We grow vegetables on ridged beds, and hand weeding is our largest seasonal cost. We want a self-driving laser weeder that straddles a bed and burns the weeds, for our own farms and for hire.

1. Volume is 20 machines a year. Manufactured cost is to stay under 90,000 euros each, with no more than 10,000 euros of dedicated tooling in all.
2. The wheels run in furrows 1,950 mm apart, centre to centre. Ridges stand up to 150 mm above the furrow floor, with crop up to 250 mm tall on them, within the middle 1,300 mm.
3. One pass must reach weeds over a strip at least 1,500 mm wide, from furrow floor to ridge top.
4. Where weeds stand evenly, it treats at least 10 a second, each with at least 10 J/mm².
5. It turns round on a 5 m headland and moves sideways to the next bed.
6. It travels at 4 km/h or more between fields, climbs a 15% slope on soft soil, and holds there if power fails.
7. It works 5 hours on a charge at an average load of 9 kW. It charges at our 96 V, 125 A points.
8. For our trailer and sheds it stays within 4.0 m long, 2.5 m wide and 2.8 m high, and under 2,800 kg.
9. It works outdoors in dust and rain, to IP54, in air up to 35 °C.
10. No harmful laser light may leave the machine (IEC 60825-1). It stops for a person who approaches from any side. Opening a service door cuts the lasers. Stop buttons are needed at front and rear.
11. Laser sources and batteries must come out without lifting the body off.

**Design reasoning**

**A bridge over the bed**

The furrows fix the track at 1,950 mm, and the crop forbids anything low between the wheels. Ridge and plant together reach 400 mm, so an axle across the machine is out. Each wheel needs its own leg and its own drive.

The headland settles the steering. With only the front wheels steered to 40° on a 2,600 mm wheelbase, the outer front wheel runs on a circle of about 11 m. The brief allows 5 m. I therefore steer all four wheels through ±100°. At 53° the machine turns on the spot, and at 90° it moves sideways to the next bed.

Above the legs lies a flat frame of S355 box section, with rails of 60 x 120 x 4 and its deck at 1,050 mm. The four spring pairs carry about 20 kN, half on each side rail. Spread over the wheelbase, that gives 10,000 x 2,600 / 8 = 3.3 kN m, or about 77 MPa. Three times that in a pothole is 230 MPa, still below the yield of 355 MPa. Fatigue at the welds of frame and forks has yet to be worked out.

**Getting light onto the weeds**

One strong laser with one scanner would be simple. From 1,226 mm up, it would have to swing its beam 35° each way to cover 1,700 mm, and treat every weed in a tenth of a second. Several modest beams suit the job better.

The cost aim picks sealed CO2 glass tubes of 100 W over fibre lasers. They are 1,450 mm long and need water, but the body has room for both. Half a second gives 50 J. With 0.05 s for aiming, six heads would treat 11 weeds a second, which leaves little for uneven stands. Eight treat 14.

The heads stand 200 mm apart. Each has two galvanometer mirrors that turn ±6°, so the beam swings ±12° and covers about 520 mm on the furrow floor. Neighbouring fields overlap widely. The outer heads' second mirrors are set 2.5° inward, which keeps every beam within about 850 mm of the centre line and off the skirts.

An ideal 8 mm beam through a 1,350 mm lens focuses to 2.3 mm. Widened to 12 mm, it focuses to 1.5 mm. I allow 1.7 mm in the furrow and 2.1 mm on a ridge, where the beam is out of focus. The ridge then gets 50 J / 3.5 mm² = 14 J/mm² before losses in the optics. The lens stays fixed; a lift for the heads would add moving parts for a dose that I already have.

Tubes and scanners sit on one bench of aluminium bars on four rubber mounts, which take up much of the frame's twist.

**One leg, used four times**

At 2,200 kg a tyre carries 5.4 kN on average. A rigid frame would lift a wheel on uneven ground. Each leg therefore slides ±30 mm on two chromed 40 mm poles, under two springs of 11 mm wire. They are 215 mm long when free and 176 mm fitted: 39 mm x 126 N/mm = 4.9 kN. Rubber buffers end the travel, and only the bushes' friction damps it.

The poles stand 176 mm inboard of the tyre's centre. The bushes, 233 mm apart, resist that offset with 5.4 x 176 / 233 = 4.1 kN over two poles. On 40 x 40 mm bushes this is 1.3 MPa.

The wheel hangs on a one-armed fork, with the arm outside. A second arm would have to reach round the hub reducer, and would trap the wheel. The tyre's centre lies on the steering axis, so its weight does not bend the kingpin. A sideways scrub of 0.7 x 5.4 = 3.8 kN does: at the lower bearing, 639 mm up, it makes 2.4 kN m, or 115 MPa in the 60 mm pin of 42CrMo4. At its root the 110 x 40 mm arm sees about 95 MPa, with the weight's offset included.

To turn a standing tyre 145 mm wide takes about 3,800 N x 0.051 m = 195 N m. A 750 W servo through a 200:1 reducer is rated at 300 N m on the kingpin. A ring encoder reads the kingpin itself, and ears on the fork meet a steel sleeve at 105°.

For the slope I count 15% climb and 12% rolling resistance: 0.27 x 21.6 kN = 5.8 kN. Each wheel motor gives 6.4 N m; through 80:1, less losses, that is 470 N m, and four wheels push 4 x 470 / 0.27 = 7.0 kN. At 4,000 rpm the wheel turns at 50 rpm. A spring-applied 8 N m brake on each motor shaft could hold 640 N m at the wheel; I count only the 500 N m for which the hub reducer is rated.

Eighty forks a year do not repay casting patterns within the tooling limit. Crown and arm are plasma-cut S355, welded, then bored so that weld distortion does not reach the seats. Housings and hubs are turned C45, and the slide blocks are milled aluminium. Motors, reducers, bearings, brakes and wheels are bought.

**Closed, cool and open to service**

The body is a cage of welded tube, mostly 40 mm square, under laser-cut sheet. Sawing, laser cutting and the press brake need no dedicated dies. Twelve door leaves open the sides. I weld the frame, bolt the legs under it, set the bench on the deck, and lower the cage over it. Wiring follows.

Laser tubes slide out rearward once the warning bar, roof, apron and rear wall are off. The two 240 kg batteries slide forward on rails through a hatch behind the nose. Both ways out stay clear of the shelves, which carry the electronics and chillers.

A tube takes up to 28 kV x 30 mA = 840 W and emits 100 W. Three tubes therefore leave 2.2 kW in their water, and each group of two or three has its own 3 kW chiller. The chillers blow out through the rear wall.

Each leg's three cables hang in a loop and enter the deck through a split grommet. The wheel cable leaves the fork's crown 84 mm from the steering axis. It needs slack there for ±100°, and its life is to be tested.

Beams leave through deck ports that pass the working field and no more. Steel baffles stand inside the rubber skirts, and two slit curtains, one behind the other, let the crop through at each end. Ten radars and a switch for every door leaf go to a safety controller, which cuts lasers and drives.

The skirts and the rear curtains hang down to the furrow floor, and so do the front curtains beside the crop. If they ended 335 mm above it, a beam thrown back by a tin can could get out below. The outer curtain has to clear the steered tyres, and stops 170 mm short of each skirt. The inner one hangs 150 mm nearer the beams, out of the tyres' reach, so it runs from skirt to skirt and closes the corners. Its slits stand midway between those of the outer one. Over the crop's 1,300 mm the front curtains end higher, because travel drags their strips back. At full length 400 mm of the inner one would lie over the tallest crop, under the soil cameras 240 mm behind it and up to the beams. There the outer one ends at 335 mm, so that only its last 65 mm meet the tallest plants, 390 mm ahead of the cameras. The inner one ends at 440 mm and clears the crop even with the springs fully compressed. A rubber angle along each skirt's foot points outward. Soil that pushes up on it swings the hem away from the outer beams, which land only 50 mm inside the skirt.

**Against the brief**

1. Cost: not costed. Before release a priced list of parts and labour has to show the 90,000 euros, and one of jigs and fixtures the 10,000 euros for tooling. Glass tubes, four equal legs, bought drives and die-free sheet work serve it.
2. Bed: met. The track is 1,950 mm. The hub reducers' flanges clear the furrow floor by 195 mm, and 1,468 mm is free between the reducers. Over the crop the lowest hard parts, the front radars, are at 485 mm with the springs fully compressed.
3. Strip: met, 1,700 mm on the furrow floor and about 1,660 mm on a 150 mm ridge. The exit window clips the inner corners of the two outer fields; the neighbouring heads serve those.
4. Rate and dose: 14 weeds a second and about 13 J/mm² on a ridge by estimate; to be tested.
5. Headland: met. The machine turns within a circle of about 3.8 m and steers past 90°.
6. Travel: the climb isn't shown yet. The wheels push 7.0 kN against 5.8 kN at 2,200 kg, but against 6.6 kN at the 2,490 kg of point 8, and the 12% rolling resistance is assumed. It has to be measured on soft soil; above 13% the hub drives need more torque. Holding is met, 7.4 kN against the slope's 3.7 kN at 2,490 kg. The motors allow 5.1 km/h; whether 4 km/h remains on a rough track is to be tested.
7. Run time: met at the stated load. 2 x 96 V x 300 Ah = 57.6 kWh, or 6.4 h at 9 kW. The tubes alone can draw 6.7 kW, so in dense weeds the load may exceed 9 kW and the time shrink. Above 11.5 kW it falls short of 5 hours, so the average load there has to be measured. The inlet suits 96 V and 125 A.
8. Size and mass: met, 3,520 x 2,240 x 2,500 mm and an estimated 2,200 kg. My allowances by group add up to about 2,490 kg, so the first machine must be weighed.
9. IP54 and 35 °C: to be tested.
10. Safety: not yet met. Door switches, one stop button in front and two behind are fitted. Over the crop the front curtains end 335 and 440 mm above the furrow floor, so a beam thrown back by a tin can may still get out forward there. Before release a screen has to be worked out that reaches the soil there and whose strips stay ahead of the cameras' view; the model doesn't have it. Elsewhere skirts and curtains reach the furrow floor and meet beside the wheels, but a hollow in the soil can still leave a gap under them, and they will wear and brush the crop. Stray light, above all through the curtain slits and under the hems, and stopping for people are to be tested before release; until then I count the need as missed. The screwed covers have no switches, so the laser key must be off before they come away. They come off with tools and only for service, so each carries a laser warning, not a switch; the skirts' warnings are on the body above them.
11. Service: met. Both ways out leave the cage standing.

The short spring travel and friction damping are my trade for a simple leg. Rough tracks will need a lower speed. Before release a run on one has to show that 4 km/h remains; if not, each leg needs a damper, and more travel if it still strikes its buffers.

design.py (build123d, millimetres) builds the pieces and their assembly, and ends with product, the parts list, where each made piece names the folder of its shop programs. Its other words: bodies: what moves as one, the first standing still; joins: how the copies of a body hold; joints: a tree, each at 0 in the pose drawn; stops: copies that meet at the end of a range; loops: pins that close a linkage; couples: gears, screws, belts and cables; rolls: how it runs on the floor; springs: their two ends; cables: drawn only; order: each copy with the way it comes from, and how far; show: about six seconds of the product at work; along: threaded on before the wire is fixed; yearly: how many are made in a year; spec: the ratings, loads, sizes and flows of such a product; drives: what moves each axis. Part 1 of 6:

FILE: design.py
"""Self-driving laser weeder: a cabinet on four sprung, steered and driven legs, with eight scanning laser heads. The nose points to -x."""
import math

from build123d import *


PITCH = {3: 0.5, 4: 0.7, 5: 0.8, 6: 1, 8: 1.25, 10: 1.5, 12: 1.75, 16: 2, 20: 1.5, 22: 1.5, 40: 1.5, 60: 2}
CLEAR = {3: 3.4, 4: 4.5, 5: 5.5, 6: 6.6, 8: 9, 10: 11, 12: 13.5, 16: 17.5}
LOOSE = {5: 7, 6: 8, 8: 10, 10: 12}  # screw holes in panels and feet
PANEL_HOLE, GROMMET_HOLE, LOOM_HOLE = 22.5, 40, 80  # IEC 60947-5-1 button hole, also for latches, sensors and antennas
NUT_HOLE, NUT_HEAD, NUT_HEAD_D, NUT_THREAD, SHORT_NUT, LONG_NUT = 9, 1.5, 13, 6.5, 11.2, 13.7  # M6 rivet nuts as set, for walls to 3 and to 5.5
GASKET_T, COVER_GAP = 6, 4  # sponge tape; a cover squeezes it down to the spacer heads of its nuts
DECK_GASKET_T, DECK_GAP = 10, 6.5  # it takes up the unevenness of both weldments
GLAND_PITCH, GLAND_FLAT = 1.5, 2
EDGE_BREAK = 0.3  # chamfer on the cut edges of the outer panels, strips and plates
UP, DOWN, FORE, AFT, NEAR, FAR = (0, 0, 1), (0, 0, -1), (-1, 0, 0), (1, 0, 0), (0, -1, 0), (0, 1, 0)
SIDES = (-1, 1)
STANDS = (Align.CENTER, Align.CENTER, Align.MIN)

# Frame
WHEELBASE, TRACK, TYRE_R = 2600, 1950, 270
HALF_WIDTH, FRAME_END, DECK_TOP, DECK_T = 900, 1490, 1050, 2
RAIL_W, RAIL_H, RAIL_WALL, CAP_T = 60, 120, 4, 3
FRAME_TOP = DECK_TOP - DECK_T
RAIL_Z, INNER = FRAME_TOP - RAIL_H / 2, HALF_WIDTH - RAIL_W
LEG_MEMBER_X, DECK_SEAM = 1140, 620
JOIST_H, JOIST_WALL, JOIST_X = 80, 3, (-900, -DECK_SEAM, -150, DECK_SEAM)
PAD_Z, PAD_T, PAD_DEPTH = 1010, 20, 205  # the legs' pads
LEG_BOLTS = [(x, y) for x in (-113, 113) for y in (154, 315)]  # from the steering axis, y inboard; they go in from below
LEG_GROMMET, LAMP_GROMMET_X = (20, 370), -760
LEG_BORES, BORES_PCD = ((-8, 0, 12), (7, 5, 10), (5, -9, 5)), 22  # place and size of the cables in a grommet
BAR_T, BAR_Y = 12, (220, 600)  # tapped bars and pads on the deck
LUG_X, LUG_Y, END_LUG_Y, LUG_T = (-1150, -200, 750, 1460), 835, 400, 6
DRAIN_GROMMET_X, DECK_DRAINS = 1310, [(1000, -790), (1000, 790)]
TOW_Y, TOW_T, TOW_BASE, TOW_HOLE, TOW_REACH, LASHING_REACH = 550, 20, 100, 40, 100, 40
BAFFLE_T, BAFFLE_HALF, BAFFLE_Z, BAFFLE_SCREWS = 3, (250, 180), (345, 1035), (150, 32)  # foot and top
RADAR_D, RADAR_T, RADAR_Z, SIDE_RADAR_X, REAR_RADAR_Y, FRONT_RADAR = 70, 30, 880, (-900, 0, 900), 780, (-1560, 480)
RADAR_DROP = FRAME_TOP - RAIL_H - RADAR_Z
GUARD_T, GUARD_BACK, GUARD_Y, GUARD_Z = 3, -1385, (645, 1040), (640, 1060)
GUARD_SCREWS = [(y, z) for y in (680, 800) for z in (955, 1020)]
SKIRT_T, SKIRT_TOP, SKIRT_HEM, SKIRT_SCREW_Z, STRIP_W, STRIP_T = 2, 985, 0, 970, 30, 3
SKIRT_TOE, HEM_W, HEM_T, INNER_CURTAIN_X = 985, 40, 4, 960  # the steered tyres come no nearer than 1040
CROP_HALF, CROP_HEM, INNER_CROP_HEM = 650, 335, 440  # the front curtains' feet over the crop
SKIRT_SCREW_X, CURTAIN_SCREW_Y = range(-1140, 1141, 380), range(-780, 781, 390)
LAMP_Y, LAMP_HOLES, SOIL_CAMERA_Y, SOIL_CAMERA_Z = (-540, 0, 540), 480, (-600, -200, 200, 600), 972
SOIL_CAMERA_W, SOIL_CAMERA_OUT, SOIL_CAMERA_SCREW = 56, 70, 20

# Suspension, from the foot of the steering axis with y inboard
TRAVEL, POLE_D, POLE_X, POLE_Y = 30, 40, 65, 176
POLE_SEAT, POLE_R = POLE_D, POLE_D / 2 - 0.05  # H7; the pole is ground under size, and its chrome brings it to e6
SPIGOT_D, SPIGOT_SEAT, POLE_WASHER, SEAT_T = 29.98, 30.03, (17, 45, 6), 3  # DIN 6340 washer
YOKE_T, YOKE_FOOT_Z, YOKE_HALF, YOKE_FRONT, YOKE_BACK, YOKE_WALL = 20, 590, 120, 138, 244, 8
YOKE_TOP_Z = PAD_Z - YOKE_T
YOKE_TIES, CROWN_TIES = ((-60, 290), (60, 290)), ((-40, -82), (40, -82))  # they hold the weldments on a riser for boring
BLOCK_Z, BLOCK_H, BLOCK_HALF, BLOCK_Y, BLOCK_NECK, TENON_H, TENON_L = 660, 148, 100, (60, 138, 209), 38, 136, 12
BLOCK_BOLTS = [(x, z) for x in (-22, 22) for z in (-50, 50)]
BUSH_OD, BUSH_L, BUFFER_H, POST_D, STOP_Y, STOP_D, STOP_BORE = 44, 40, 20, 36, 90, 36, 13
BLOCK_SINK, BLOCK_THREAD, BLOCK_WASHER, STOP_THREAD, POLE_THREAD, POST_THREAD = 9.5, 21, (13, 24, 2.5), 28, 29, 16
BLOCK_DOWEL, BLOCK_DOWEL_Z, BLOCK_DOWEL_TIGHT, BLOCK_DOWEL_FREE = (12, 30), 50, 11.98, 12.03
SLEEVE_SEATS, SLEEVE_STEP, SLEEVE_BORE, SLEEVE_FOOT, SLEEVE_TOP, COLLAR_D = (51, 52), 40, 42, -10, 275, 54.4  # guide tube, from the block's underside
WIPER_OD, WIPER_T, BUSH_SINK, GREASE_HOLE = 47, 4, 6, 4
BUSH_Z = (SLEEVE_FOOT + BUSH_SINK, SLEEVE_TOP - BUSH_SINK - BUSH_L)
SPRING_OD, SPRING_WIRE, SPRING_COILS, SPRING_FREE = 77, 11, 8, 215
SPRING_Z = BLOCK_Z + BLOCK_H + SEAT_T
SPRING_FITTED = YOKE_TOP_Z - SEAT_T - SPRING_Z
POST_L = SPRING_FITTED + 2 * SEAT_T - TRAVEL - BUFFER_H

# Grease nipple DIN 71412 A
GREASE_NIPPLE_D = 6  # thread, major diameter
GREASE_NIPPLE_DEEP = 5.5  # length of the thread
GREASE_NIPPLE_AF = 7  # hexagon, across flats
GREASE_NIPPLE_BODY = 3  # height of the hexagon
GREASE_NIPPLE_ANGLE = 0  # the head's lean from the thread's axis
GREASE_NIPPLE_Z = 3  # height at which the head's axis leaves the thread's
GREASE_NIPPLE_OUT = 0  # along the head's axis to its foot
GREASE_NIPPLE_HEAD = 6.5  # diameter of the head's bead, which the coupler grips

# Steering column. Turned outlines are (radius, z) or (radius, z, chamfer).
STEER_RANGE, STEER_STOP, STEER_RATIO = 100, 105, 200
ARM_T, CROWN_T, FORK_W, FORK_Y, CROWN_TOP, CROWN_R, EAR_R = 40, 35, 110, 105, 595, 70, 100
CROWN_CORNER_R = 2  # on the ears' tips and the outer corners
FORK_SINK_D, ARM_SINK, CROWN_SINK = 20, 15, 12  # the bolts' heads lie in the plates
PILOT_D, CROWN_PCD, ARM_PCD, CROWN_CABLE = 50, 92, 80, (62, -56)
TAPER_BORE, TAPER_OD, TAPER_T, NUT_T, TAB_T = 60, 110, 23.75, 11, 1.5  # ISO 355 bearing 30212, DIN 981 nut KM12, DIN 5406 washer MB12
CONE_SEAT_R, CONE_SLIDE_R, CUP_SEAT_R = TAPER_BORE / 2 + 0.015, TAPER_BORE / 2 - 0.01, TAPER_OD / 2 - 0.02  # ground: n6, g6 and P7
HOUSING_Z, HOUSING_H, HOUSING_R, HOUSING_PCD = 615, 275, 69, 125
CUP_SEAT, UPPER_SEAT, ENCODER_SEAT = 12 + TAPER_T, 215, 255  # from the mouth of housing or hub
ENCODER_LEAD, REDUCER_THREAD, KINGPIN_FLANGE = ENCODER_SEAT + 6, 16, 18
HOUSING = [(CUP_SEAT_R, 0, 1), (HOUSING_R, 0, 1), (HOUSING_R, HOUSING_H, 1), (56, HOUSING_H, 0.5), (56, ENCODER_SEAT),
           (CUP_SEAT_R, ENCODER_SEAT, 0.3), (CUP_SEAT_R, UPPER_SEAT), (49, UPPER_SEAT), (49, UPPER_SEAT - 5), (33, UPPER_SEAT - 5),
           (33, CUP_SEAT + 5), (49, CUP_SEAT + 5), (49, CUP_SEAT), (CUP_SEAT_R, CUP_SEAT)]
KINGPIN = [(0, -6), (24.98, -6, 1), (24.98, 0), (60, 0, 1), (60, KINGPIN_FLANGE, 1), (35, KINGPIN_FLANGE), (35, 32, 1.5), (CONE_SEAT_R, 32),
           (CONE_SEAT_R, 55), (CONE_SLIDE_R, 57), (CONE_SLIDE_R, 256), (30, 256.5), (30, 275, 1.5), (20, 275), (20, 358, 1), (0, 358)]
KINGPIN_THREAD, KINGPIN_KEY, KINGPIN_SLOT = (258, 275), (20, 325, 12, 8, 56), (30, 266, 8, 5, 28)  # a key: shaft radius, middle, width, height, length
ENCODER_D, ENCODER_RING, GRUB_L = 111.9, 54, 12  # nut and bearing pass over the ring
GRUB_WAY = Vector(FORE).rotate(Axis.Z, -30)  # between two of the reducer's screws
REDUCER_H, REDUCER_FLANGE, SERVO_W, SERVO_L, SERVO_PCD = 140, 12, 80, 130, 90  # 80 servo flange with a 70 spigot
SERVO_Z = HOUSING_Z + HOUSING_H + REDUCER_H
SHROUD_W, SHROUD_WALL, SHROUD_H, SHROUD_SCREW, SHROUD_CABLE = 120, 4, 100, 48, 48
GUIDE_EYES, GUIDE_HOLE, GUIDE_GAP = ((88, 20), (78, 44)), 18, 12  # for the wheel's and the steering motor's cable
MOTOR_CAP_Z, MOTOR_CAP_H, MOTOR_CAP_W, MOTOR_CAP_SCREW = 1110, 56, 127, 12

# Wheel drive, along the axle from the fork's inner face
WHEEL_RATIO, CAN_R, CAN_L, CAN_PCD, GLAND_S = 80, 75, 146, 132, 20
DRUM_R = 70  # the hub reducers clear ridges of 180
CAN_FLAT, CAN_WINDOW, CAN_WINDOW_S, CAN_WINDOW_R = 69, (32, 44), 66, 8  # the leads of motor, brake and encoder come up into the terminal box
TERMINAL_BOX, TERMINAL_S, TERMINAL_THREAD = (58, 98, 34), 53, 8
TERMINAL_SCREWS = [(x, TERMINAL_S + s) for x in (-23, 23) for s in (-43, 43)]
BRAKE_S, BRAKE_L, BRAKE_PCD, STATOR_S, STACK = 22, 50, 90, 92, 40
HUB_S, HUB_L, HUB_FLANGE, INNER_SEAT, WHEEL_PCD, DISC_T = 164, 82, 14, 46, 205, 5
CAN_THREAD, SPINDLE_FLANGE, SPINDLE_SINK, TAIL_S, WAVE_H = 20, 16, 8.5, 11, 1.7  # the wave washer is 3.8 high when free
TAIL_W = 10  # ISO 15 bearing 6003; its outer ring floats clear of the brake
PLUG_D, PLUG_T, CAN_PILOT = 28, 7, 6  # an anvil backs the tail bearing's inner ring through this bore; DIN 3760 seat for the plug that then seals it
CAN = [(PLUG_D / 2, -CAN_PILOT, 0.5), (24.98, -CAN_PILOT, 1), (24.98, 0), (CAN_R, 0, 2), (CAN_R, CAN_L, 0.5), (57.5, CAN_L, 1), (57.5, STATOR_S), (55.5, STATOR_S),
       (55.5, BRAKE_S), (17.5, BRAKE_S, 0.5), (17.5, TAIL_S - WAVE_H), (PLUG_D / 2, TAIL_S - WAVE_H)]
SPINDLE = [(21.005, -5, 0.5), (57.45, -5, 1), (57.45, 0), (CAN_R, 0, 0.5), (CAN_R, SPINDLE_FLANGE, 0.5), (35, SPINDLE_FLANGE), (35, 30, 1.5),
           (CONE_SLIDE_R, 30), (CONE_SLIDE_R, 85), (30, 85.5), (30, 102, 1.5), (28, 102), (28, 124, 1), (11, 124), (11, 9), (18, 9), (18, 7), (21.005, 7)]
SPINDLE_THREAD, SPINDLE_FLATS, SPINDLE_SLOT = (87, 102), 44, (30, 106, 8, 5, 48)
HUB = [(CUP_SEAT_R, 0, 1), (117, 0, 1), (117, HUB_FLANGE, 1), (79.9, HUB_FLANGE), (79.9, 22, 1), (CAN_R, 22), (CAN_R, HUB_L, 1),
       (CUP_SEAT_R, HUB_L, 1), (CUP_SEAT_R, INNER_SEAT), (49, INNER_SEAT), (49, CUP_SEAT), (CUP_SEAT_R, CUP_SEAT)]
ROTOR_SEATS = TAIL_R, HUB_SEAT_R, NOSE_R = 8.506, 12.02, 10.007  # ground: m6 for the bearings, s6 for the hub
ROTOR_SHAFT = [(0, TAIL_S), (TAIL_R, TAIL_S, 0.5), (TAIL_R, TAIL_S + TAIL_W), (9.5, TAIL_S + TAIL_W), (9.5, 72), (10, 72), (10, 79), (HUB_SEAT_R, 79, 1),
               (HUB_SEAT_R, 137), (13, 137), (13, 141), (NOSE_R, 141), (NOSE_R, 155, 0.5), (9, 155), (9, 272), (7, 272), (7, 300, 0.5), (0, 300)]
BRAKE_KEY, SUN_KEY = (9.5, 39, 6, 6, 14), (7, 286, 5, 5, 20)
ROTOR_HUB = [(12, 0, 0.5), (35.98, 0, 0.5), (35.98, 44), (39, 44), (39, 47, 0.5), (12, 47, 0.5)]

# Cabinet
FRONT, CAGE_REAR, CAGE_TOP, SKIN_T, THIN_T, TUBE = -1400, 1540, 2296, 2, 1.5, 40
TUBE_WALL, BRACKET_T, WELD_NUT_H, BOSS_D, BOSS_THREAD = 2, 3, 4.7, 12, 16
CAGE_Y, CAGE_FRONT = HALF_WIDTH - SKIN_T - TUBE / 2, FRONT + SKIN_T
CAGE_INNER, CAGE_FOOT, REAR, BOSS_L = CAGE_Y - TUBE / 2, DECK_TOP + DECK_GAP, CAGE_REAR + COVER_GAP, TUBE + COVER_GAP
SKIN_HEM = DECK_TOP + 3  # the skins hang over the deck's gasket
BAY_X, OPENING, POST_W, SILL_TOP = (-820, 120, 1060), 880, 60, 1200
POST_X = [x - (OPENING + POST_W) / 2 for x in BAY_X]
OPENING_H, MULLION_Y = CAGE_TOP - TUBE - SILL_TOP, 856
DOOR_GAP, HEEL_GAP, DOOR_DEPTH, PIVOT, PIVOT_HOLE = 4, 7, 25, 12, 10
DOOR_W, DOOR_H = (OPENING - DOOR_GAP) / 2 - HEEL_GAP, OPENING_H - 2 * DOOR_GAP - 1
PIVOT_X = OPENING / 2 - HEEL_GAP - PIVOT
DOOR_SWING, STAY_AT, STAY_L, STAY_PIN, STAY_DROP = 106, (110, 3), 220, 6, 9  # friction stay, from the door's pivot and top
STAY_FOOT, STAY_SCREW = (44, 14), 15
STRAP_X, STRAP_Z = (345, 410), 1340  # the earth strap's studs on leaf and rebate
LATCH_X, LATCH_Z, LATCH_GRIP = 48, 1555, HALF_WIDTH - MULLION_Y + TUBE / 4
DOOR_SWITCH, DOOR_SWITCH_X, DOOR_SWITCH_Z, DOOR_SWITCH_SCREW = (36, 50, 16), 10, LATCH_Z + 46, 18  # one over each leaf's cam
PILOT_HOLE, SEAL_BED = 3.4, MULLION_Y + TUBE / 4 + SKIN_T
SEAL_W, SEAL_T, SEAL_X, SEAL_Z = 16, 35, (6, 402), (8, OPENING_H - 32)  # on the leaf, inside flanges, pivots and stay; pressed by 4.5
REBATE_LAP = 3
VENT_X, VENT_Z, VENT_W, VENT_CUT = 222, (1750, 2068), 250, 223
ROOF_SCREW_X = [x + s * PIVOT_X for x in BAY_X for s in (-1, 0, 1)]
ROOF_SCREW_Y, WALL_SCREW_Y, POST_SCREW_Z, ROOF_LIP = (-600, -200, 200, 600), (-800, -400, 0, 400, 800), 1860, 30
MEZZANINE_Z, STRINGER_Y, SHELF_T, SHELF_HALF = 1470, (-780, -260, 260, 780), 6, 810
SHELF_Z = MEZZANINE_Z + 1.5 * TUBE
SHELF_TOP = SHELF_Z + SHELF_T
SHELF_X = ((-1250, -550), (-260, 490), (600, 1490))
SHELF_WINDOWS = ((-1170, -1090), (-1010, -930), (-890, -590), (-220, 60), (100, 150), (190, 450), (655, 1245))
HOSE_WINDOW_X, HOSE_WINDOW_Y = (1295, 1470), ((-720, -280), (-122, 122), (280, 720))
WALL_SCREW_Z = (CAGE_FOOT + TUBE / 2, MEZZANINE_Z, CAGE_TOP - TUBE / 2)
REAR_SCREWS = [(y, z) for z in WALL_SCREW_Z for y in WALL_SCREW_Y] + [(s * CAGE_Y, POST_SCREW_Z) for s in SIDES]
HATCH_SCREWS = [(y, z) for z in WALL_SCREW_Z[:2] for y in WALL_SCREW_Y]
HATCH = ((-850, 850), (CAGE_FOOT + 1, MEZZANINE_Z + TUBE / 2))  # the batteries come out forward, behind the nose
HATCH_OPENING = ((-810, 810), (CAGE_FOOT + TUBE, MEZZANINE_Z - TUBE / 2))
INLET, INLET_D, INLET_AF, INLET_H, INLET_DEPTH = (740, 1630), 40, 46, 5, 16
EARTH_X, EARTH_Y = (-240, -150), 200
TRAY_X, TRAY_L, TRAY_Y, TRAY_W, TRAY_H = -1310, 1275, 820, 42, 34
APRON_Z, APRON_SIDE = 620, 55
KEY_SWITCH, NOSE_GROMMET, REAR_STOPS = (-1381, 1130), (-260, 1590), ((-700, 1300), (700, 1300))
ANTENNAS, BEACON_SCREWS, BEACON_CABLE = ((1470, 770), (-280, -760)), ((-450, 2225), (450, 2225)), (0, 2225)

# Nose
NOSE_X, NOSE_HALF, NOSE_BEVEL = -1810, 640, 40
NOSE_TOP, NOSE_BROW, NOSE_KNEE, NOSE_CHIN = 2290, 2250, 780, 620
NOSE_BACK = FRONT - 0.5
NOSE_SLOPE = math.degrees(math.atan2(NOSE_TOP - NOSE_BROW, NOSE_BACK - NOSE_X))
NOSE_SCREW_Y, NOSE_SCREW_Z = 620, (1550, 1770, 1990, 2210)
NOSE_TRAY_Z, NOSE_TRAY_SCREWS = 598, [(y, 955) for y in (-450, -150, 150, 450)]
NOSE_TRAY_HALF = NOSE_HALF - SKIN_T - NUT_HEAD
CHEEK_SCREW_X, CHEEK_SCREW_Z = NOSE_X + 80, NOSE_CHIN + 13  # the cheeks carry the tray's front
SCREEN_W, SCREEN_H, SCREEN_Z, SCREEN_RIM = 980, 750, 1595, 30
SCREEN_DEPTH, BUTTON_DEPTH, STUD_L = 80, 45, 16
SCREEN_SCREWS = [(y, z) for y in (-475, 475) for z in (-330, 0, 330)]
DOME_Z, NOSE_STOP_Z, SONAR_Y, SONAR_Z, MAST_BACK, MAST_Y = 2060, 1120, 230, 820, 85, 560

# Scanner, from its base under the first mirror; the beam comes in along -x
HEAD_X, HEAD_Y = -380, range(-700, 701, 200)
MIRROR_D, MIRROR_GAP, MIRROR_REACH, MIRROR_SWING, BEAM_H, BOOT_R = 30, 30, 28, 6, 42, 77
RAW_BEAM_D, EXPANSION = 8, 1.5  # the wider beam focuses to a smaller spot
BEAM_D = EXPANSION * RAW_BEAM_D
TOE_IN = [2.5, *[0] * (len(HEAD_Y) - 2), -2.5]  # the outer heads' second mirrors are set inward, so that their beams land inside the skirts
BENCH_W, BENCH_H, BENCH_Y, BENCH_HALF, MOUNT_H = 30, 40, 600, 800, 30
BENCH_Z = DECK_TOP + BAR_T + MOUNT_H
BENCH_TOP = BENCH_Z + 2 * BENCH_H
BASE_X, BASE_Y, BASE_T = (-135, 175), (-62, 112), 12
BASE_ROWS, BASE_SCREW_Y, DOWEL_Y, DOWEL_TIGHT, DOWEL_FREE, DOWEL_SLOT = (-118, 158), (-40, 90), (-15, 65), 5.98, 6.03, (9, 6.06)
GALVO_DRIVER, GALVO_DRIVER_AT, GALVO_DRIVER_FEET, PURGE_AT, FITTING_H = (80, 36, 56), (-40, 88), 30, (18, 82), 22
HOOD_X, HOOD_Y, HOOD_H, HOOD_FOOT, HOOD_GROMMET = (-85, 127), (-60, 110), 130, 22, (62, 55)
HOOD_SCREWS, HOOD_NOTCH = ((-98, 25), (140, 70)), 40  # the rear foot begins beside the expander's clamp
WALL_T, WALL_H, WALL_SCREW_X = 8, 110, (-18, 18)
GALVO_D, GALVO_L, CLAMP_T, CLAMP_W, CLAMP_H, CLAMP_AT, CLAMP_FEET, CLAMP_SCREW = 28, 50, 16, 44, 74, 40, 14, 65
CLAMP_SLIT = 2
EXPANDER_L, EXPANDER_MOUTHS, EXPANDER_RECESS = 50, (12, 20), 3  # its barrel fits the galvanometers' clamp
EXPANDER_X = HOOD_X[1] + 1 + EXPANDER_L / 2
OPTIC_D, OPTIC_T, OPTIC_MOUNT, OPTIC_FEET, COMBINER_X, LENS_X = 38.1, 3, (10, 52, 68), 19, 62, 100
EYE_X, EYE_Y, EYE_SCREWS = 55, 74, 14  # the aiming camera's back
WINDOW_D, WINDOW_T, WINDOW_SEAT, WINDOW_PCD = 63.5, 3, 4.6, 78
WINDOW_BORE, WINDOW_CLEAR, RING_CLEAR, OPTIC_BORE, OPTIC_CLEAR, SCREW_SINK, FOOT_THREAD = 64.2, 57, 60, 38.5, 34, 4.5, 10
BOARD_AT, BOARD_SIZE, BOARD_HOLES, BOARD_T, STANDOFF_H = (76, 6), (96, 88), (86, 78), 1.6, 75
BOARD_PLUGS = {"J1": (59, 44), "J2": (36, -2), "J3": (36, 20), "J4": (86, 43), "J6": (73, 43)}
EYE_LEAD, FIRE_LEAD, ENABLE_LEAD, PURGE_LEAD = (EYE_X, EYE_Y - 8), (73, 50), (70, 63), (50, 55)  # where they pass the hood's grommet
LASER_D, LASER_L, LASER_PORTS, LASER_POLES, PORT_STUB, POLE_STUB = 80, 1450, (130, 1320), (100, 1350), 18, 12
LASER_X, LASER_Z = HEAD_X + EXPANDER_X + EXPANDER_L / 2 + 3, BENCH_TOP + BASE_T + BEAM_H
FOCUS = 50 * round((LENS_X + MIRROR_GAP + LASER_Z) / 50)  # from the lens to the soil
SADDLE_X, SADDLE_T, SADDLE_SCREW, LINER_T = (100, 900), 15, 56, 3
CROSS_BEAM_X = (*(HEAD_X + x for x in BASE_ROWS), *SADDLE_X)

# Units on the shelves: length, width, height, screws across each foot, places
UNITS = {
    "Leg driver": (160, 130, 70, (0,), [(-1130, y) for y in (-680, -530, 680, 530)]),
    "Navigation controller": (160, 130, 60, (0,), [(-1130, -380)]),
    "Main fuse": (160, 90, 70, (0,), [(-1130, -180)]),
    "Contactor": (80, 70, 60, (0,), [(-1130, y) for y in (-90, -10, 70)]),
    "Power distributor": (160, 100, 80, (0,), [(-1130, 180)]),
    "Branch fuse": (160, 60, 60, (0,), [(-1130, 284)]),
    "Converter": (160, 140, 120, (0,), [(-1130, 390)]),
    "Vision computer": (300, 400, 180, (-150, 150), [(-740, -530), (-740, 530)]),
    "Safety controller": (300, 100, 110, (0,), [(-740, -165)]),
    "Network switch": (300, 200, 60, (0,), [(-740, 0)]),
    "Fuse block": (300, 100, 70, (0,), [(-740, 165)]),
    "Inverter": (280, 440, 300, (-170, 170), [(-80, 540)]),
    "Breaker box": (280, 240, 120, (0,), [(-80, 60)]),
    "Purge blower": (280, 260, 90, (0,), [(-80, -520)]),
    "Laser supply": (260, 150, 90, (0,), [(320, y) for y in HEAD_Y]),
    "Chiller": (600, 420, 620, (-190, 190), [(950, y) for y in (-520, 0, 520)]),
}
FOOT_T, FOOT_SCREW, SOCKET_OUT, SOCKET_Z = 3, 20, 8, 32
BATTERY, BATTERY_X, BATTERY_FOOT = (660, 760, 300), -920, 6
BATTERY_Z = DECK_TOP + TUBE + BAR_T  # the packs slide out over the hatch's sill
BATTERY_Y, BATTERY_SCREW = sum(BAR_Y) / 2, BATTERY[0] / 2 + 15
BATTERY_POLE, BATTERY_SOCKET_Z, BATTERY_SOCKET_L = 40, 220, 20
MANIFOLD_X, MANIFOLD_H, NIPPLE_L, CHILLER_PORTS, CHILLER_PORT_L, CHILLER_DRAIN = (1370, 1450), 50, 30, (160, 200), 25, (-50, 24)
OUTER_CIRCUIT, MIDDLE_CIRCUIT = (245, 735), (-135, 135)  # each chiller has manifolds and tubes of its own
PIPE_D, PIPE_PITCH, PIPE_THREAD, SOCKET_H, VALVE_H, TAIL_L = 13.16, 1.337, 9, 14, 40, 22  # ISO 228 G1/4
DUCT_D, DUCT_H, LOUVRE_W, LOUVRE_SCREW = 340, 420, 400, 180  # the condensers blow out through the rear wall
CHILLER_Y, DUCT_Z = [y for _, y in UNITS["Chiller"][4]], SHELF_TOP + DUCT_H
CHILLER_BACK = UNITS["Chiller"][4][0][0] + UNITS["Chiller"][0] / 2
LOUVRE_SCREWS = [(y + a * LOUVRE_SCREW, DUCT_Z + b * LOUVRE_SCREW) for y in CHILLER_Y for a in SIDES for b in SIDES]


def ring_of(count, pcd, z=0, start=0):
    """Points on a bolt circle."""
    turns = [math.radians(start + 360 * k / count) for k in range(count)]
    return [(pcd / 2 * math.cos(a), pcd / 2 * math.sin(a), z) for a in turns]


def drill(points, way, d, depth):
    """Holes in the part that is being built, from the points along the way."""
    with Locations(*[Plane(p, z_dir=way).location for p in points]):
        Cylinder(d / 2, depth, align=STANDS, mode=Mode.SUBTRACT)


def tap(points, way, d, depth):
    """Blind tapped holes; the core runs three pitches deeper."""
    drill(points, way, d, depth)
    drill(points, way, d - PITCH[d], depth + 3 * PITCH[d])


def ream(points, way, d, depth):
    """Blind reamed holes; the drill runs 2 deeper."""
    drill(points, way, d, depth)
    drill(points, way, round(d - 0.2, 1), depth + 2)


def disc(d, z0, z1, mode=Mode.ADD):
    with Locations((0, 0, z0)):
        Cylinder(d / 2, z1 - z0, align=STANDS, mode=mode)


def slab(xs, ys, zs, mode=Mode.ADD):
    with Locations((min(xs), min(ys), min(zs))):
        Box(*(abs(b - a) for a, b in (xs, ys, zs)), align=Align.MIN, mode=mode)


def chamfered(outline):
    """The corner points of a turned outline with its chamfers."""
    points = []
    for k, (r, z, *size) in enumerate(outline):
        if not size:
            points.append((r, z))
            continue
        for other in (outline[k - 1], outline[(k + 1) % len(outline)]):
            share = size[0] / math.dist((r, z), other[:2])
            points.append((r + (other[0] - r) * share, z + (other[1] - z) * share))
    return points


def outlined(plane, points):
    area = sum(a[0] * b[1] - a[1] * b[0] for a, b in zip(points, [*points[1:], points[0]]))
    with BuildSketch(plane) as sketch:
        Polygon(*(points if area > 0 else points[::-1]), align=None)
    return sketch.sketch


def turned(outline):
    return outlined(Plane.XZ, chamfered(outline))


def hollow(plane, w, h, wall):
    """Section of an EN 10219 tube."""
    with BuildSketch(plane) as sketch:
        RectangleRounded(w, h, 2 * wall)
        RectangleRounded(w - 2 * wall, h - 2 * wall, wall, mode=Mode.SUBTRACT)
    return sketch.sketch


def folded(plane, corners, t, radius=None):
    """Section of a bent sheet that lies to the left of the line through the corners."""
    radius = radius or t
    line = [Vector(*c) for c in corners]
    ways = [(b - a).normalized() for a, b in zip(line, line[1:])]
    lefts = [Vector(-w.Y, w.X) for w in ways]
    back = [p + (a + b) * (t / (1 + a.dot(b))) for p, a, b in zip(line, [lefts[0], *lefts], [*lefts, lefts[-1]])]
    with BuildSketch(plane) as sketch:
        Polygon(*[(p.X, p.Y) for p in line + back[::-1]], align=None)
        for k in range(1, len(line) - 1):
            outer, inner = (line[k], back[k]) if ways[k - 1].cross(ways[k]).Z > 0 else (back[k], line[k])
            fillet(sketch.vertices().sort_by_distance(inner)[0], radius)
            fillet(sketch.vertices().sort_by_distance(outer)[0], radius + t)
    return sketch.sketch


def cut_edges(sheet):
    """The rims of a sheet's outline, windows and holes, each with the side that it bounds."""
    beside, rims = {}, {}
    for face in sheet.faces():
        for edge in face.edges():
            beside.setdefault(edge, []).append(face)
    sides = list(sheet.faces().sort_by(SortBy.AREA)[-2:])
    for side in sides:
        for edge in side.edges():
            other = next(face for face in beside[edge] if face != side)
            if other.normal_at(edge @ 0.5).get_angle(side.normal_at(edge @ 0.5)) > 1:
                rims[edge] = side
            elif other not in sides:
                sides.append(other)  # round a bend
    return rims


def break_edges(sheet, holes=False):
    """Round holes that lie under heads and grommets stay as cut."""
    chamfer([edge for edge in cut_edges(sheet.part) if holes or not edge.is_closed], EDGE_BREAK)


def break_mouths(plate, *diameters):
    """Machined holes that open in the plate's underside."""
    chamfer([edge for edge in plate.edges().group_by(Axis.Z)[0] if edge.is_closed and round(2 * edge.radius, 2) in diameters], EDGE_BREAK)


def keyseat(radius, z, width, height, length, side=1):
    """DIN 6885 keyseat on the +x or -x side of a shaft."""
    with BuildSketch(Plane.YZ.offset(side * (radius - 0.6 * height))) as sketch:
        with Locations((0, z)):
            SlotOverall(length, width, rotation=90)
    return sketch.sketch


def keyway(key, z0, z1, side=1):
    radius, _, width, height, _ = key
    slab((0, side * (radius + 0.4 * height + 0.3)), (-width / 2, width / 2), (z0, z1), Mode.SUBTRACT)


def unit_screws(name):
    length, _, _, across, spots = UNITS[name]
    return [(x + s * (length / 2 + FOOT_SCREW), y + dy) for x, y in spots for s in SIDES for dy in across]


# ---- Frame

def make_frame_rail():
    with BuildPart() as rail:
        extrude(hollow(Plane.YZ, RAIL_W, RAIL_H, RAIL_WALL), FRAME_END - CAP_T, both=True)
        drill([(x, -RAIL_W / 2, SKIRT_SCREW_Z - RAIL_Z) for x in SKIRT_SCREW_X], FAR, NUT_HOLE, RAIL_WALL)
    return rail.part


def make_rail_cap():
    with BuildPart() as cap:
        with BuildSketch():
            RectangleRounded(RAIL_H - RAIL_WALL, RAIL_W - RAIL_WALL, 1.5 * RAIL_WALL)
        extrude(amount=CAP_T)
    return cap.part


def make_end_member():
    with BuildPart() as member:
        extrude(hollow(Plane.XZ, RAIL_W, RAIL_H, RAIL_WALL), INNER, both=True)
        spots = [(s * y, z) for s in SIDES for y, z in GUARD_SCREWS] + NOSE_TRAY_SCREWS
        drill([(-RAIL_W / 2, y, z - RAIL_Z) for y, z in spots], AFT, NUT_HOLE, RAIL_WALL)
        drill([(0, 0, -RAIL_H / 2)], UP, NUT_HOLE, RAIL_WALL)  # drain
    return member.part


def make_leg_member():
    with BuildPart() as member:
        extrude(hollow(Plane.XZ, RAIL_W, RAIL_H, RAIL_WALL), INNER, both=True)
        drill([(RAIL_W / 2, y, SKIRT_SCREW_Z - RAIL_Z) for y in CURTAIN_SCREW_Y], FORE, NUT_HOLE, RAIL_WALL)
    return member.part


def make_curtain_plate():
    """Carries the inner curtain and shuts the gap between it and the deck."""
    with BuildPart() as plate:
        Box(BRACKET_T, 2 * INNER, RAIL_H)
        drill([(-BRACKET_T / 2, y, SKIRT_SCREW_Z - RAIL_Z) for y in CURTAIN_SCREW_Y], AFT, NUT_HOLE, BRACKET_T)
    return plate.part


def make_deck_joist():
    with BuildPart() as joist:
        extrude(hollow(Plane.XZ, RAIL_W, JOIST_H, JOIST_WALL), INNER, both=True)
        drill([(0, y + s * LAMP_HOLES / 2, -JOIST_H / 2) for y in LAMP_Y for s in SIDES], UP, NUT_HOLE, JOIST_WALL)
        drill([(0, LAMP_Y[2] / 2, -JOIST_H / 2)], UP, NUT_HOLE, JOIST_WALL)  # drain
        drill([(-RAIL_W / 2, y + s * SOIL_CAMERA_SCREW, 0) for y in SOIL_CAMERA_Y for s in SIDES], AFT, NUT_HOLE, JOIST_WALL)
    return joist.part


def make_leg_pad():
    half, edge = WHEELBASE / 2 - LEG_MEMBER_X - RAIL_W / 2, TRACK / 2 - INNER
    with BuildPart() as pad:
        slab((-half, half), (edge, edge + PAD_DEPTH), (0, PAD_T))
        with Locations(*LEG_BOLTS):
            Hole(16 / 2)
    return pad.part


def end_deck(end, edge, *grommets):
    with BuildPart() as deck:
        slab((end * DECK_SEAM, edge), (-HALF_WIDTH, HALF_WIDTH), (0, DECK_T))
        with Locations(*grommets, *[(end * (WHEELBASE / 2 + LEG_GROMMET[0]), s * (TRACK / 2 - LEG_GROMMET[1])) for s in SIDES]):
            Hole(GROMMET_HOLE / 2)
        break_edges(deck)
    return deck.part


def make_front_deck():
    return end_deck(-1, -FRAME_END, (LAMP_GROMMET_X, 0))


def make_rear_deck():
    with BuildPart() as deck:
        add(end_deck(1, CAGE_REAR, (DRAIN_GROMMET_X, 0)))
        with Locations(*DECK_DRAINS):
            Hole(PANEL_HOLE / 2)
    return deck.part


def make_middle_deck():
    """Each port is a stop that passes its head's field and no more."""
    drop, rim = LASER_Z - FRAME_TOP, BEAM_D / 2 + 2
    half = round((drop + MIRROR_GAP) * math.tan(math.radians(2 * MIRROR_SWING)) + rim + 1)
    with BuildPart() as deck:
        Box(2 * DECK_SEAM, 2 * HALF_WIDTH, DECK_T, align=STANDS)
        with BuildSketch():
            for y, toe in zip(HEAD_Y, TOE_IN):
                near, far = (round(drop * math.tan(math.radians(2 * (toe + s * MIRROR_SWING))) + s * rim) for s in SIDES)
                with Locations((HEAD_X, y + (near + far) / 2)):
                    RectangleRounded(2 * half, far - near, rim)
        extrude(amount=DECK_T, mode=Mode.SUBTRACT)
        break_edges(deck)
    return deck.part


def make_battery_bar():
    with BuildPart() as bar:
        Box(2 * BATTERY_SCREW + 30, 40, BAR_T)
        with GridLocations(2 * BATTERY_SCREW, 0, 2, 1):
            Hole(10 / 2)
    return bar.part


def make_battery_rail():
    with BuildPart() as rail:
        extrude(hollow(Plane.YZ, TUBE, TUBE, TUBE_WALL), BATTERY_SCREW + 15, both=True)
    return rail.part


def eye_plate(reach):
    lean = math.atan2(TOW_BASE / 2, reach) - math.asin(TOW_HOLE / math.hypot(reach, TOW_BASE / 2))  # the sides run onto the round end without a kink
    x, y = reach + TOW_HOLE * math.sin(lean), TOW_HOLE * math.cos(lean)
    with BuildPart() as eye:
        with BuildSketch():
            with BuildLine():
                Polyline((x, y), (0, TOW_BASE / 2), (0, -TOW_BASE / 2), (x, -y))
                ThreePointArc((x, -y), (reach + TOW_HOLE, 0), (x, y))
            make_face()
        extrude(amount=TOW_T / 2, both=True)
        with Locations((reach, 0)):
            Hole(TOW_HOLE / 2)
        break_edges(eye, holes=True)
    return eye.part


def make_tow_eye():
    return eye_plate(TOW_REACH)


def make_lashing_eye():
    return eye_plate(LASHING_REACH)


def make_baffle_bar():
    with BuildPart() as bar:
        Box(30, 2 * BAFFLE_SCREWS[1] + 30, BAR_T, align=STANDS)
        with GridLocations(0, 2 * BAFFLE_SCREWS[1], 1, 2):
            Hole(8 / 2)
    return bar.part


def make_beam_baffle():
    """Stops a stray beam, and keeps the skirt from swinging into the field."""
    side = [(half, z - RAIL_Z) for half, z in zip(BAFFLE_HALF, BAFFLE_Z)]
    with BuildPart() as baffle:
        with BuildSketch() as plan:
            Polygon(*side, *[(-x, z) for x, z in side[::-1]], align=None)
            fillet(plan.vertices(), 12)
        extrude(amount=BAFFLE_T)
        with GridLocations(*(2 * size for size in BAFFLE_SCREWS), 2, 2):
            Hole(LOOSE[8] / 2)
        break_edges(baffle)
    return baffle.part


def make_radar_tab():
    with BuildPart() as tab:
        with BuildSketch():
            Circle(RADAR_D / 2)
            Rectangle(RADAR_D, RADAR_DROP, align=(Align.CENTER, Align.MIN))
        extrude(amount=-BRACKET_T)
        Hole(PANEL_HOLE / 2)
    return tab.part


def make_deck_pad():
    with BuildPart() as pad:
        Box(40, 40, BAR_T)
        Hole(8 / 2)
    return pad.part


def make_near_leg_guard():
    face = -FRAME_END - NUT_HEAD - GUARD_T
    plan = [(face, -GUARD_Y[0]), (face, -GUARD_Y[1]), (GUARD_BACK, -GUARD_Y[1]), (GUARD_BACK, 60 - GUARD_Y[1])]
    with BuildPart() as guard:
        extrude(folded(Plane.XY, plan, GUARD_T), GUARD_Z[1] - GUARD_Z[0])
        drill([(face, -y, z - GUARD_Z[0]) for y, z in GUARD_SCREWS], AFT, LOOSE[6], GUARD_T)
        break_edges(guard)
    return guard.part


def make_far_leg_guard():
    with BuildPart() as guard:
        add(make_near_leg_guard())
        mirror(about=Plane.XZ, mode=Mode.REPLACE)
    return guard.part


def make_guard_lid():
    deep, wide, step = FRAME_END + GUARD_BACK - 1, GUARD_Y[1] - GUARD_Y[0] - 1, HALF_WIDTH + 3 - GUARD_Y[0]
    front, narrow = -NUT_HEAD - 2, FRAME_END + FRONT - 16  # the hatch lifts out behind it
    with BuildPart() as lid:
        with BuildSketch() as plan:
            Polygon((front, 0), (narrow, 0), (narrow, step), (deep, step), (deep, wide), (front, wide), align=None)
            fillet(plan.vertices().group_by(Axis.Y)[-1], 5)
        extrude(amount=GUARD_T / 2, both=True)
        break_edges(lid)
    return lid.part


def make_skirt():
    arch, shoulder, knee, band = 1150, 545, 380, 915  # cut away for the legs and the steered tyres
    ends = (GUARD_BACK + 5, REAR - APRON_SIDE - 2)
    with BuildPart() as skirt:
        with BuildSketch():
            Polygon((ends[0], SKIRT_TOP), (ends[0], band), (-arch, band), (-arch, shoulder), (-SKIRT_TOE, knee), (-SKIRT_TOE, SKIRT_HEM),
                    (SKIRT_TOE, SKIRT_HEM), (SKIRT_TOE, knee),
                    (arch, shoulder), (arch, band), (ends[1], band), (ends[1], SKIRT_TOP), align=None)
            with Locations(*[(x, SKIRT_SCREW_Z) for x in SKIRT_SCREW_X]):
                Circle(NUT_HEAD_D / 2 + 0.5, mode=Mode.SUBTRACT)
            with Locations(*[(x, RADAR_Z) for x in SIDE_RADAR_X]):
                Circle(RADAR_D / 2 + 3, mode=Mode.SUBTRACT)  # the black radars lie flush in it
        extrude(amount=SKIRT_T / 2, both=True)
    return skirt.part


def make_skirt_hem():
    """Soil that pushes up on its foot swings the skirt outward, away from the beams."""
    face = -HALF_WIDTH - SKIRT_T
    with BuildPart() as hem:
        extrude(folded(Plane.YZ, [(face - HEM_W, SKIRT_HEM), (face, SKIRT_HEM), (face, SKIRT_HEM + HEM_W)], HEM_T), SKIRT_TOE, both=True)
    return hem.part


def slit_curtain(edge, slits):
    """From the corners of one edge, top to foot."""
    with BuildPart() as curtain:
        with BuildSketch():
            Polygon(*[(-y, z) for y, z in edge], *edge[::-1], align=None)
            with Locations(*[(y, SKIRT_SCREW_Z) for y in CURTAIN_SCREW_Y]):
                Circle(NUT_HEAD_D / 2 + 0.5, mode=Mode.SUBTRACT)
            with Locations(*[(s * FRONT_RADAR[1], RADAR_Z) for s in SIDES]):
                Circle(8, mode=Mode.SUBTRACT)  # the radars' cables
            with Locations((0, SKIRT_HEM)), GridLocations(160, 0, slits, 1):
                SlotOverall(1570, 2, rotation=90, mode=Mode.SUBTRACT)  # slits let the crop through
        extrude(amount=SKIRT_T / 2, both=True)
    return curtain.part


def make_rear_curtain():
    return slit_curtain([(830, SKIRT_TOP), (830, 540), (730, 335), (730, SKIRT_HEM)], 9)


def short_over_crop(curtain, hem):
    """Travel drags the front strips back; they must stay ahead of the soil cameras' view."""
    with BuildPart() as short:
        add(curtain)
        slab((-CROP_HALF, CROP_HALF), (SKIRT_HEM, hem), (-SKIRT_T, SKIRT_T), Mode.SUBTRACT)
    return short.part


def make_front_curtain():
    return short_over_crop(make_rear_curtain(), CROP_HEM)


def make_front_inner_curtain():
    return short_over_crop(make_rear_inner_curtain(), INNER_CROP_HEM)


def make_rear_inner_curtain():
    """Runs from skirt to skirt; its slits stand midway between the outer curtain's."""
    under_rail = FRAME_TOP - RAIL_H - 1
    return slit_curtain([(INNER - 5, SKIRT_TOP), (INNER - 5, under_rail), (HALF_WIDTH, under_rail), (HALF_WIDTH, SKIRT_HEM)], 10)


def clamp_strip(stations):
    with BuildPart() as strip:
        Box(stations[-1] - stations[0] + STRIP_W, STRIP_W, STRIP_T)
        with Locations(*[(x, 0) for x in stations]):
            Hole(LOOSE[6] / 2)
        break_edges(strip)
    return strip.part


def make_skirt_strip():
    return clamp_strip(SKIRT_SCREW_X)


def make_curtain_strip():
    return clamp_strip(CURTAIN_SCREW_Y)


def make_soil_camera_bracket():
    rise = FRAME_TOP - JOIST_H / 2 - SOIL_CAMERA_Z
    with BuildPart() as bracket:
        extrude(folded(Plane.XZ, [(-100, 0), (0, 0), (0, rise + 15)], BRACKET_T), 32, both=True)
        drill([(0, s * SOIL_CAMERA_SCREW, rise) for s in SIDES], FORE, CLEAR[6], BRACKET_T)
        drill([(-SOIL_CAMERA_OUT, s * SOIL_CAMERA_SCREW, 0) for s in SIDES], UP, CLEAR[4], BRACKET_T)
    return bracket.part


# ---- Suspension

def make_yoke_top():
    with BuildPart() as plate:
        slab((-YOKE_HALF - 8, YOKE_HALF + 8), (YOKE_FRONT, 336), (0, YOKE_T))
        fillet(plate.edges().filter_by(Axis.Z), 6)
        with Locations(*[(s * POLE_X, POLE_Y) for s in SIDES]):
            Hole(POLE_SEAT / 2)
        with Locations(*LEG_BOLTS):
            Hole(CLEAR[16] / 2)
        with Locations(*YOKE_TIES):
            Hole(CLEAR[6] / 2)
    return plate.part


def make_yoke_foot():
    with BuildPart() as plate:
        slab((-YOKE_HALF - 8, YOKE_HALF + 8), (POLE_Y - 6, YOKE_BACK + 8), (0, YOKE_T))
        slab((2 - BLOCK_HALF, BLOCK_HALF - 2), (YOKE_FRONT, POLE_Y), (0, YOKE_T))  # narrow, so that a key reaches the leg bolts
        fillet(plate.edges().filter_by(Axis.Z), 6)
        with Locations(*[(s * POLE_X, POLE_Y) for s in SIDES]):
            Hole(SPIGOT_SEAT / 2)
        with Locations((0, POLE_Y)):
            Hole(8 / 2)
        break_edges(plate)
    return plate.part


def make_yoke_wall():
    plan = [(YOKE_HALF, POLE_Y), (YOKE_HALF, YOKE_BACK), (-YOKE_HALF, YOKE_BACK), (-YOKE_HALF, POLE_Y)]
    with BuildPart() as wall:
        extrude(folded(Plane.XY, plan, YOKE_WALL, 12), YOKE_TOP_Z - YOKE_FOOT_Z - YOKE_T)
        break_edges(wall)
    return wall.part


def make_yoke_rib():
    with BuildPart() as rib:
        with BuildSketch():
            Polygon((0, 0), (0, -340), (15, -340), (85, -15), (85, 0), align=None)
        extrude(amount=YOKE_WALL / 2, both=True)
    return rib.part


def make_buffer_post():
    with BuildPart() as post:
        Cylinder(POST_D / 2, POST_L, align=STANDS)
        tap([(0, 0, 0)], UP, 8, POST_THREAD)
    return post.part


POLE_Z, SPIGOT_L = YOKE_FOOT_Z + 1, YOKE_T - 1
POLE_L = PAD_Z - POLE_Z - 2
POLE = [(0, 0), (SPIGOT_D / 2, 0, 1), (SPIGOT_D / 2, SPIGOT_L), (POLE_R, SPIGOT_L, 1), (POLE_R, POLE_L, 1), (0, POLE_L)]  # hardened shafting, before its chrome


def make_guide_pole():
    with BuildPart() as pole:
        revolve(turned(POLE), Axis.Z)
        tap([(0, 0, 0)], UP, 16, POLE_THREAD)
    return pole.part


def make_coil_spring():
    with BuildPart() as spring:
        Cylinder(SPRING_OD / 2, SPRING_FITTED, align=STANDS)
        Hole(SPRING_OD / 2 - SPRING_WIRE)
    return spring.part


SPRING_SEAT = [(20.25, 0), (SPRING_OD / 2, 0), (SPRING_OD / 2, SEAT_T), (27, SEAT_T), (27, 14, 1.5), (20.25, 14, 1)]


def make_spring_seat():
    """Keeps the spring off the pole's chrome."""
    with BuildPart() as seat:
        revolve(turned(SPRING_SEAT), Axis.Z)
    return seat.part


def make_spring_washer():
    with BuildPart() as washer:
        Cylinder(SPRING_OD / 2, SEAT_T, align=STANDS)
        Hole(COLLAR_D / 2 + 0.3)
    return washer.part


LOWER_FIT, UPPER_FIT = (d / 2 + 0.03 for d in SLEEVE_SEATS)
GUIDE_TUBE = [(WIPER_OD / 2, SLEEVE_FOOT, 0.3), (LOWER_FIT, SLEEVE_FOOT, 0.5), (LOWER_FIT, BLOCK_H - SLEEVE_STEP - 2), (UPPER_FIT, BLOCK_H - SLEEVE_STEP),
              (UPPER_FIT, BLOCK_H), (COLLAR_D / 2, BLOCK_H), (COLLAR_D / 2, BLOCK_H + 14), (26, BLOCK_H + 18), (26, SLEEVE_TOP, 1),
              (WIPER_OD / 2, SLEEVE_TOP, 0.3), (WIPER_OD / 2, SLEEVE_TOP - WIPER_T), (BUSH_OD / 2, SLEEVE_TOP - WIPER_T, 0.5), (BUSH_OD / 2, BUSH_Z[1]),
              (SLEEVE_BORE / 2, BUSH_Z[1]), (SLEEVE_BORE / 2, BUSH_Z[0] + BUSH_L), (BUSH_OD / 2, BUSH_Z[0] + BUSH_L),
              (BUSH_OD / 2, SLEEVE_FOOT + WIPER_T, 0.5), (WIPER_OD / 2, SLEEVE_FOOT + WIPER_T)]


def make_guide_tube():
    """Runs up inside the spring and sets the bushes far apart; the room between them holds grease."""
    with BuildPart() as tube:
        revolve(turned(GUIDE_TUBE), Axis.Z)
        drill([(0, 0, BLOCK_H / 2)], NEAR, GREASE_HOLE, COLLAR_D / 2)
    return tube.part


def make_slide_block():
    face, shoulder, back = BLOCK_Y
    with BuildPart() as block:
        slab((-BLOCK_HALF, BLOCK_HALF), (shoulder, back), (-BLOCK_H / 2, BLOCK_H / 2))
        slab((-BLOCK_NECK, BLOCK_NECK), (face + TENON_L, shoulder), (-BLOCK_H / 2, BLOCK_H / 2))
        slab((-BLOCK_NECK, BLOCK_NECK), (face, face + TENON_L), (0.1 - TENON_H / 2, TENON_H / 2 - 0.1))  # keys into the housing
        with Locations(*[(s * POLE_X, POLE_Y, BLOCK_H / 2) for s in SIDES]):
            CounterBoreHole(SLEEVE_SEATS[0] / 2, SLEEVE_SEATS[1] / 2, BLOCK_H - SLEEVE_STEP)
        drill([(s * POLE_X, shoulder, 0) for s in SIDES], FAR, 6, POLE_Y - shoulder)  # grease nipples
        drill([(x, face, z) for x, z in BLOCK_BOLTS], FAR, CLEAR[12], back - face)
        drill([(x, back, z) for x, z in BLOCK_BOLTS], NEAR, BLOCK_WASHER[1] + 1, BLOCK_SINK)
        ream([(0, face, s * BLOCK_DOWEL_Z) for s in SIDES], FAR, BLOCK_DOWEL_FREE, BLOCK_DOWEL[1] / 2 + 1)
        tap([(0, STOP_Y, -BLOCK_H / 2)], UP, 12, STOP_THREAD)
    return block.part


STOP_L = BLOCK_Z - CROWN_TOP + 21


def make_stop_sleeve():
    with BuildPart() as sleeve:
        Cylinder(STOP_D / 2, STOP_L, align=STANDS)
        Hole(STOP_BORE / 2)
    return sleeve.part


# ---- Steering

def make_steering_housing():
    middle = BLOCK_Z + BLOCK_H / 2 - HOUSING_Z
    with BuildPart() as housing:
        revolve(turned(HOUSING), Axis.Z)
        slab((-HOUSING_R, HOUSING_R), (BLOCK_Y[0], HOUSING_R), (middle - TENON_H / 2, middle + TENON_H / 2), Mode.SUBTRACT)
        tap([(x, BLOCK_Y[0], middle + z) for x, z in BLOCK_BOLTS], NEAR, 12, BLOCK_THREAD)
        ream([(0, BLOCK_Y[0], middle + s * BLOCK_DOWEL_Z) for s in SIDES], NEAR, BLOCK_DOWEL_TIGHT, BLOCK_DOWEL[1] / 2)
        tap(ring_of(6, HOUSING_PCD, HOUSING_H), DOWN, 6, REDUCER_THREAD)
        drill([(0, HOUSING_R, ENCODER_LEAD)], NEAR, 20, GLAND_FLAT)
        drill([(0, HOUSING_R, ENCODER_LEAD)], NEAR, 12, 15)  # EN 62444 gland M12 x 1.5 for the encoder's lead
        drill([(0, 0, ENCODER_LEAD)], GRUB_WAY, 5, HOUSING_R)  # the encoder's set screw
    return housing.part


def make_kingpin():
    with BuildPart() as pin:
        revolve(turned(KINGPIN), Axis.Z)
        drill(ring_of(6, CROWN_PCD), UP, 12, KINGPIN_FLANGE)
        for s in SIDES:
            extrude(keyseat(*KINGPIN_KEY, s), 10 * s, mode=Mode.SUBTRACT)
        extrude(keyseat(*KINGPIN_SLOT), 10, mode=Mode.SUBTRACT)  # for the washer's tab
    return pin.part

def make_fork_crown():
    ear = math.radians(180 - STEER_STOP) - math.asin(STOP_D / 2 / STOP_Y)  # the ears meet the stop sleeve
    with BuildPart() as crown:
        with BuildSketch() as outline:
            Circle(EAR_R)
            Polygon((0, 0), (-200 * math.sin(ear), -200 * math.cos(ear)), (0, -200), (200 * math.sin(ear), -200 * math.cos(ear)),
                    align=None, mode=Mode.INTERSECT)
            Circle(CROWN_R)
            Rectangle(FORK_W, FORK_Y + ARM_T, align=(Align.CENTER, Align.MAX))
            left_tip, *_, right_tip = outline.vertices().sort_by(Axis.X)
            fillet([left_tip, right_tip, *outline.vertices().group_by(Axis.Y)[0]], CROWN_CORNER_R)
        extrude(amount=CROWN_T)
        Hole(PILOT_D / 2)
        with PolarLocations(CROWN_PCD / 2, 6):
            Hole(CLEAR[12] / 2)
        drill(ring_of(6, CROWN_PCD), UP, FORK_SINK_D, CROWN_SINK)
        with Locations(*[(s * CROWN_CABLE[0], CROWN_CABLE[1]) for s in SIDES]):
            Hole(GUIDE_HOLE / 2)  # the wheel cable, on the side toward the middle
        with Locations(*CROWN_TIES):
            Hole(CLEAR[6] / 2)
        break_edges(crown)
        break_mouths(crown, FORK_SINK_D, GUIDE_HOLE)
    return crown.part


ARM_L = CROWN_TOP - CROWN_T - TYRE_R


def make_fork_arm():
    with BuildPart() as arm:
        with BuildSketch():
            Circle(FORK_W / 2)
            Rectangle(FORK_W, ARM_L, align=(Align.CENTER, Align.MAX))
        extrude(amount=ARM_T)
        Hole(PILOT_D / 2)
        with PolarLocations(ARM_PCD / 2, 6):
            Hole(CLEAR[12] / 2)
        drill(ring_of(6, ARM_PCD), UP, FORK_SINK_D, ARM_SINK)
        break_edges(arm)
        break_mouths(arm, FORK_SINK_D, PILOT_D)
    return arm.part


def make_fork_gusset():
    with BuildPart() as gusset:
        with BuildSketch():
            Polygon((12, 0), (0, -12), (0, -110), (2, -110), (22, -24), (44, -2), (44, 0), align=None)  # both toes run out fine
        extrude(amount=YOKE_WALL / 2, both=True)
    return gusset.part


def make_cable_guide():
    with BuildPart() as guide:
        with BuildSketch():
            Circle(HOUSING_R)
            with Locations((0, 32)):
                RectangleRounded(204, 50, 5)
            Circle(55.5, mode=Mode.SUBTRACT)
            for s in SIDES:  # the cables are laid in from the edge, with their plugs on
                for (x, y), way in zip(GUIDE_EYES, (90 - 90 * s, 90)):
                    with Locations(Pos(s * x, y) * Rot(0, 0, way)):
                        Rectangle(20, GUIDE_GAP, align=(Align.MIN, Align.CENTER), mode=Mode.SUBTRACT)
        extrude(amount=BRACKET_T)
        with PolarLocations(HOUSING_PCD / 2, 6):
            Hole(CLEAR[6] / 2)
        with Locations(*[(s * x, y) for s in SIDES for x, y in GUIDE_EYES]):
            Hole(GUIDE_HOLE / 2)
    return guide.part


def make_shroud_floor():
    with BuildPart() as floor:
        with BuildSketch():
            RectangleRounded(SHROUD_W, SHROUD_W, 2 * SHROUD_WALL)
            RectangleRounded(SERVO_W + 2, SERVO_W + 2, 6, mode=Mode.SUBTRACT)
            with GridLocations(2 * SHROUD_SCREW, 0, 2, 1):
                Circle(CLEAR[4] / 2, mode=Mode.SUBTRACT)
            with Locations((0, SHROUD_CABLE - 3)):
                RectangleRounded(2 * SHROUD_CABLE + 14, 20, 4, mode=Mode.SUBTRACT)  # passes the motor's socket
        extrude(amount=SHROUD_WALL)
    return floor.part


def make_motor_shroud():
    with BuildPart() as shroud:
        extrude(hollow(Plane.XY, SHROUD_W, SHROUD_W, SHROUD_WALL), SHROUD_H)
        drill([(-SHROUD_W / 2, 0, MOTOR_CAP_Z + MOTOR_CAP_SCREW - SERVO_Z - SHROUD_WALL)], AFT, 4, SHROUD_W)
    return shroud.part


def make_motor_cap():
    with BuildPart() as cap:
        with BuildSketch():
            RectangleRounded(MOTOR_CAP_W, MOTOR_CAP_W, 9)
        extrude(amount=MOTOR_CAP_H)
        chamfer(cap.edges().group_by(Axis.Z)[-1], 2)
        with BuildSketch():
            RectangleRounded(SHROUD_W + 0.6, SHROUD_W + 0.6, 6)
        extrude(amount=SERVO_Z + SHROUD_WALL + SHROUD_H - MOTOR_CAP_Z, mode=Mode.SUBTRACT)
        with BuildSketch():
            RectangleRounded(SHROUD_W - 4, SHROUD_W - 4, 4)
        extrude(amount=MOTOR_CAP_H - 3, mode=Mode.SUBTRACT)
        drill([(-MOTOR_CAP_W / 2, 0, MOTOR_CAP_SCREW)], AFT, 5, MOTOR_CAP_W)
    return cap.part


# ---- Wheel drive

def make_motor_can():
    with BuildPart() as can:
        revolve(turned(CAN), Axis.Z)
        drill(ring_of(6, ARM_PCD), UP, 12, BRAKE_S)
        drill(ring_of(3, BRAKE_PCD, 0, 90), UP, 5, BRAKE_S)
        tap(ring_of(6, CAN_PCD, CAN_L), DOWN, 8, CAN_THREAD)
        slab((-CAN_R, CAN_R), (-CAN_R, -CAN_FLAT), (0, 2 * TERMINAL_S), Mode.SUBTRACT)
        with BuildSketch(Plane.XZ):
            with Locations((0, CAN_WINDOW_S)):
                RectangleRounded(*CAN_WINDOW, CAN_WINDOW_R)
        extrude(amount=CAN_R, mode=Mode.SUBTRACT)
        tap([(x, -CAN_FLAT, s) for x, s in TERMINAL_SCREWS], FAR, 4, TERMINAL_THREAD)
    return can.part


def make_spindle():
    with BuildPart() as spindle:
        revolve(turned(SPINDLE), Axis.Z)
        with Locations(*ring_of(6, CAN_PCD, SPINDLE_FLANGE)):
            CounterBoreHole(CLEAR[8] / 2, 7, SPINDLE_SINK)
        for s in SIDES:
            slab((-30, 30), (s * SPINDLE_FLATS / 2, s * 30), (SPINDLE_THREAD[1], 130), Mode.SUBTRACT)
        extrude(keyseat(*SPINDLE_SLOT), 10, mode=Mode.SUBTRACT)  # for the washer's tab
    return spindle.part
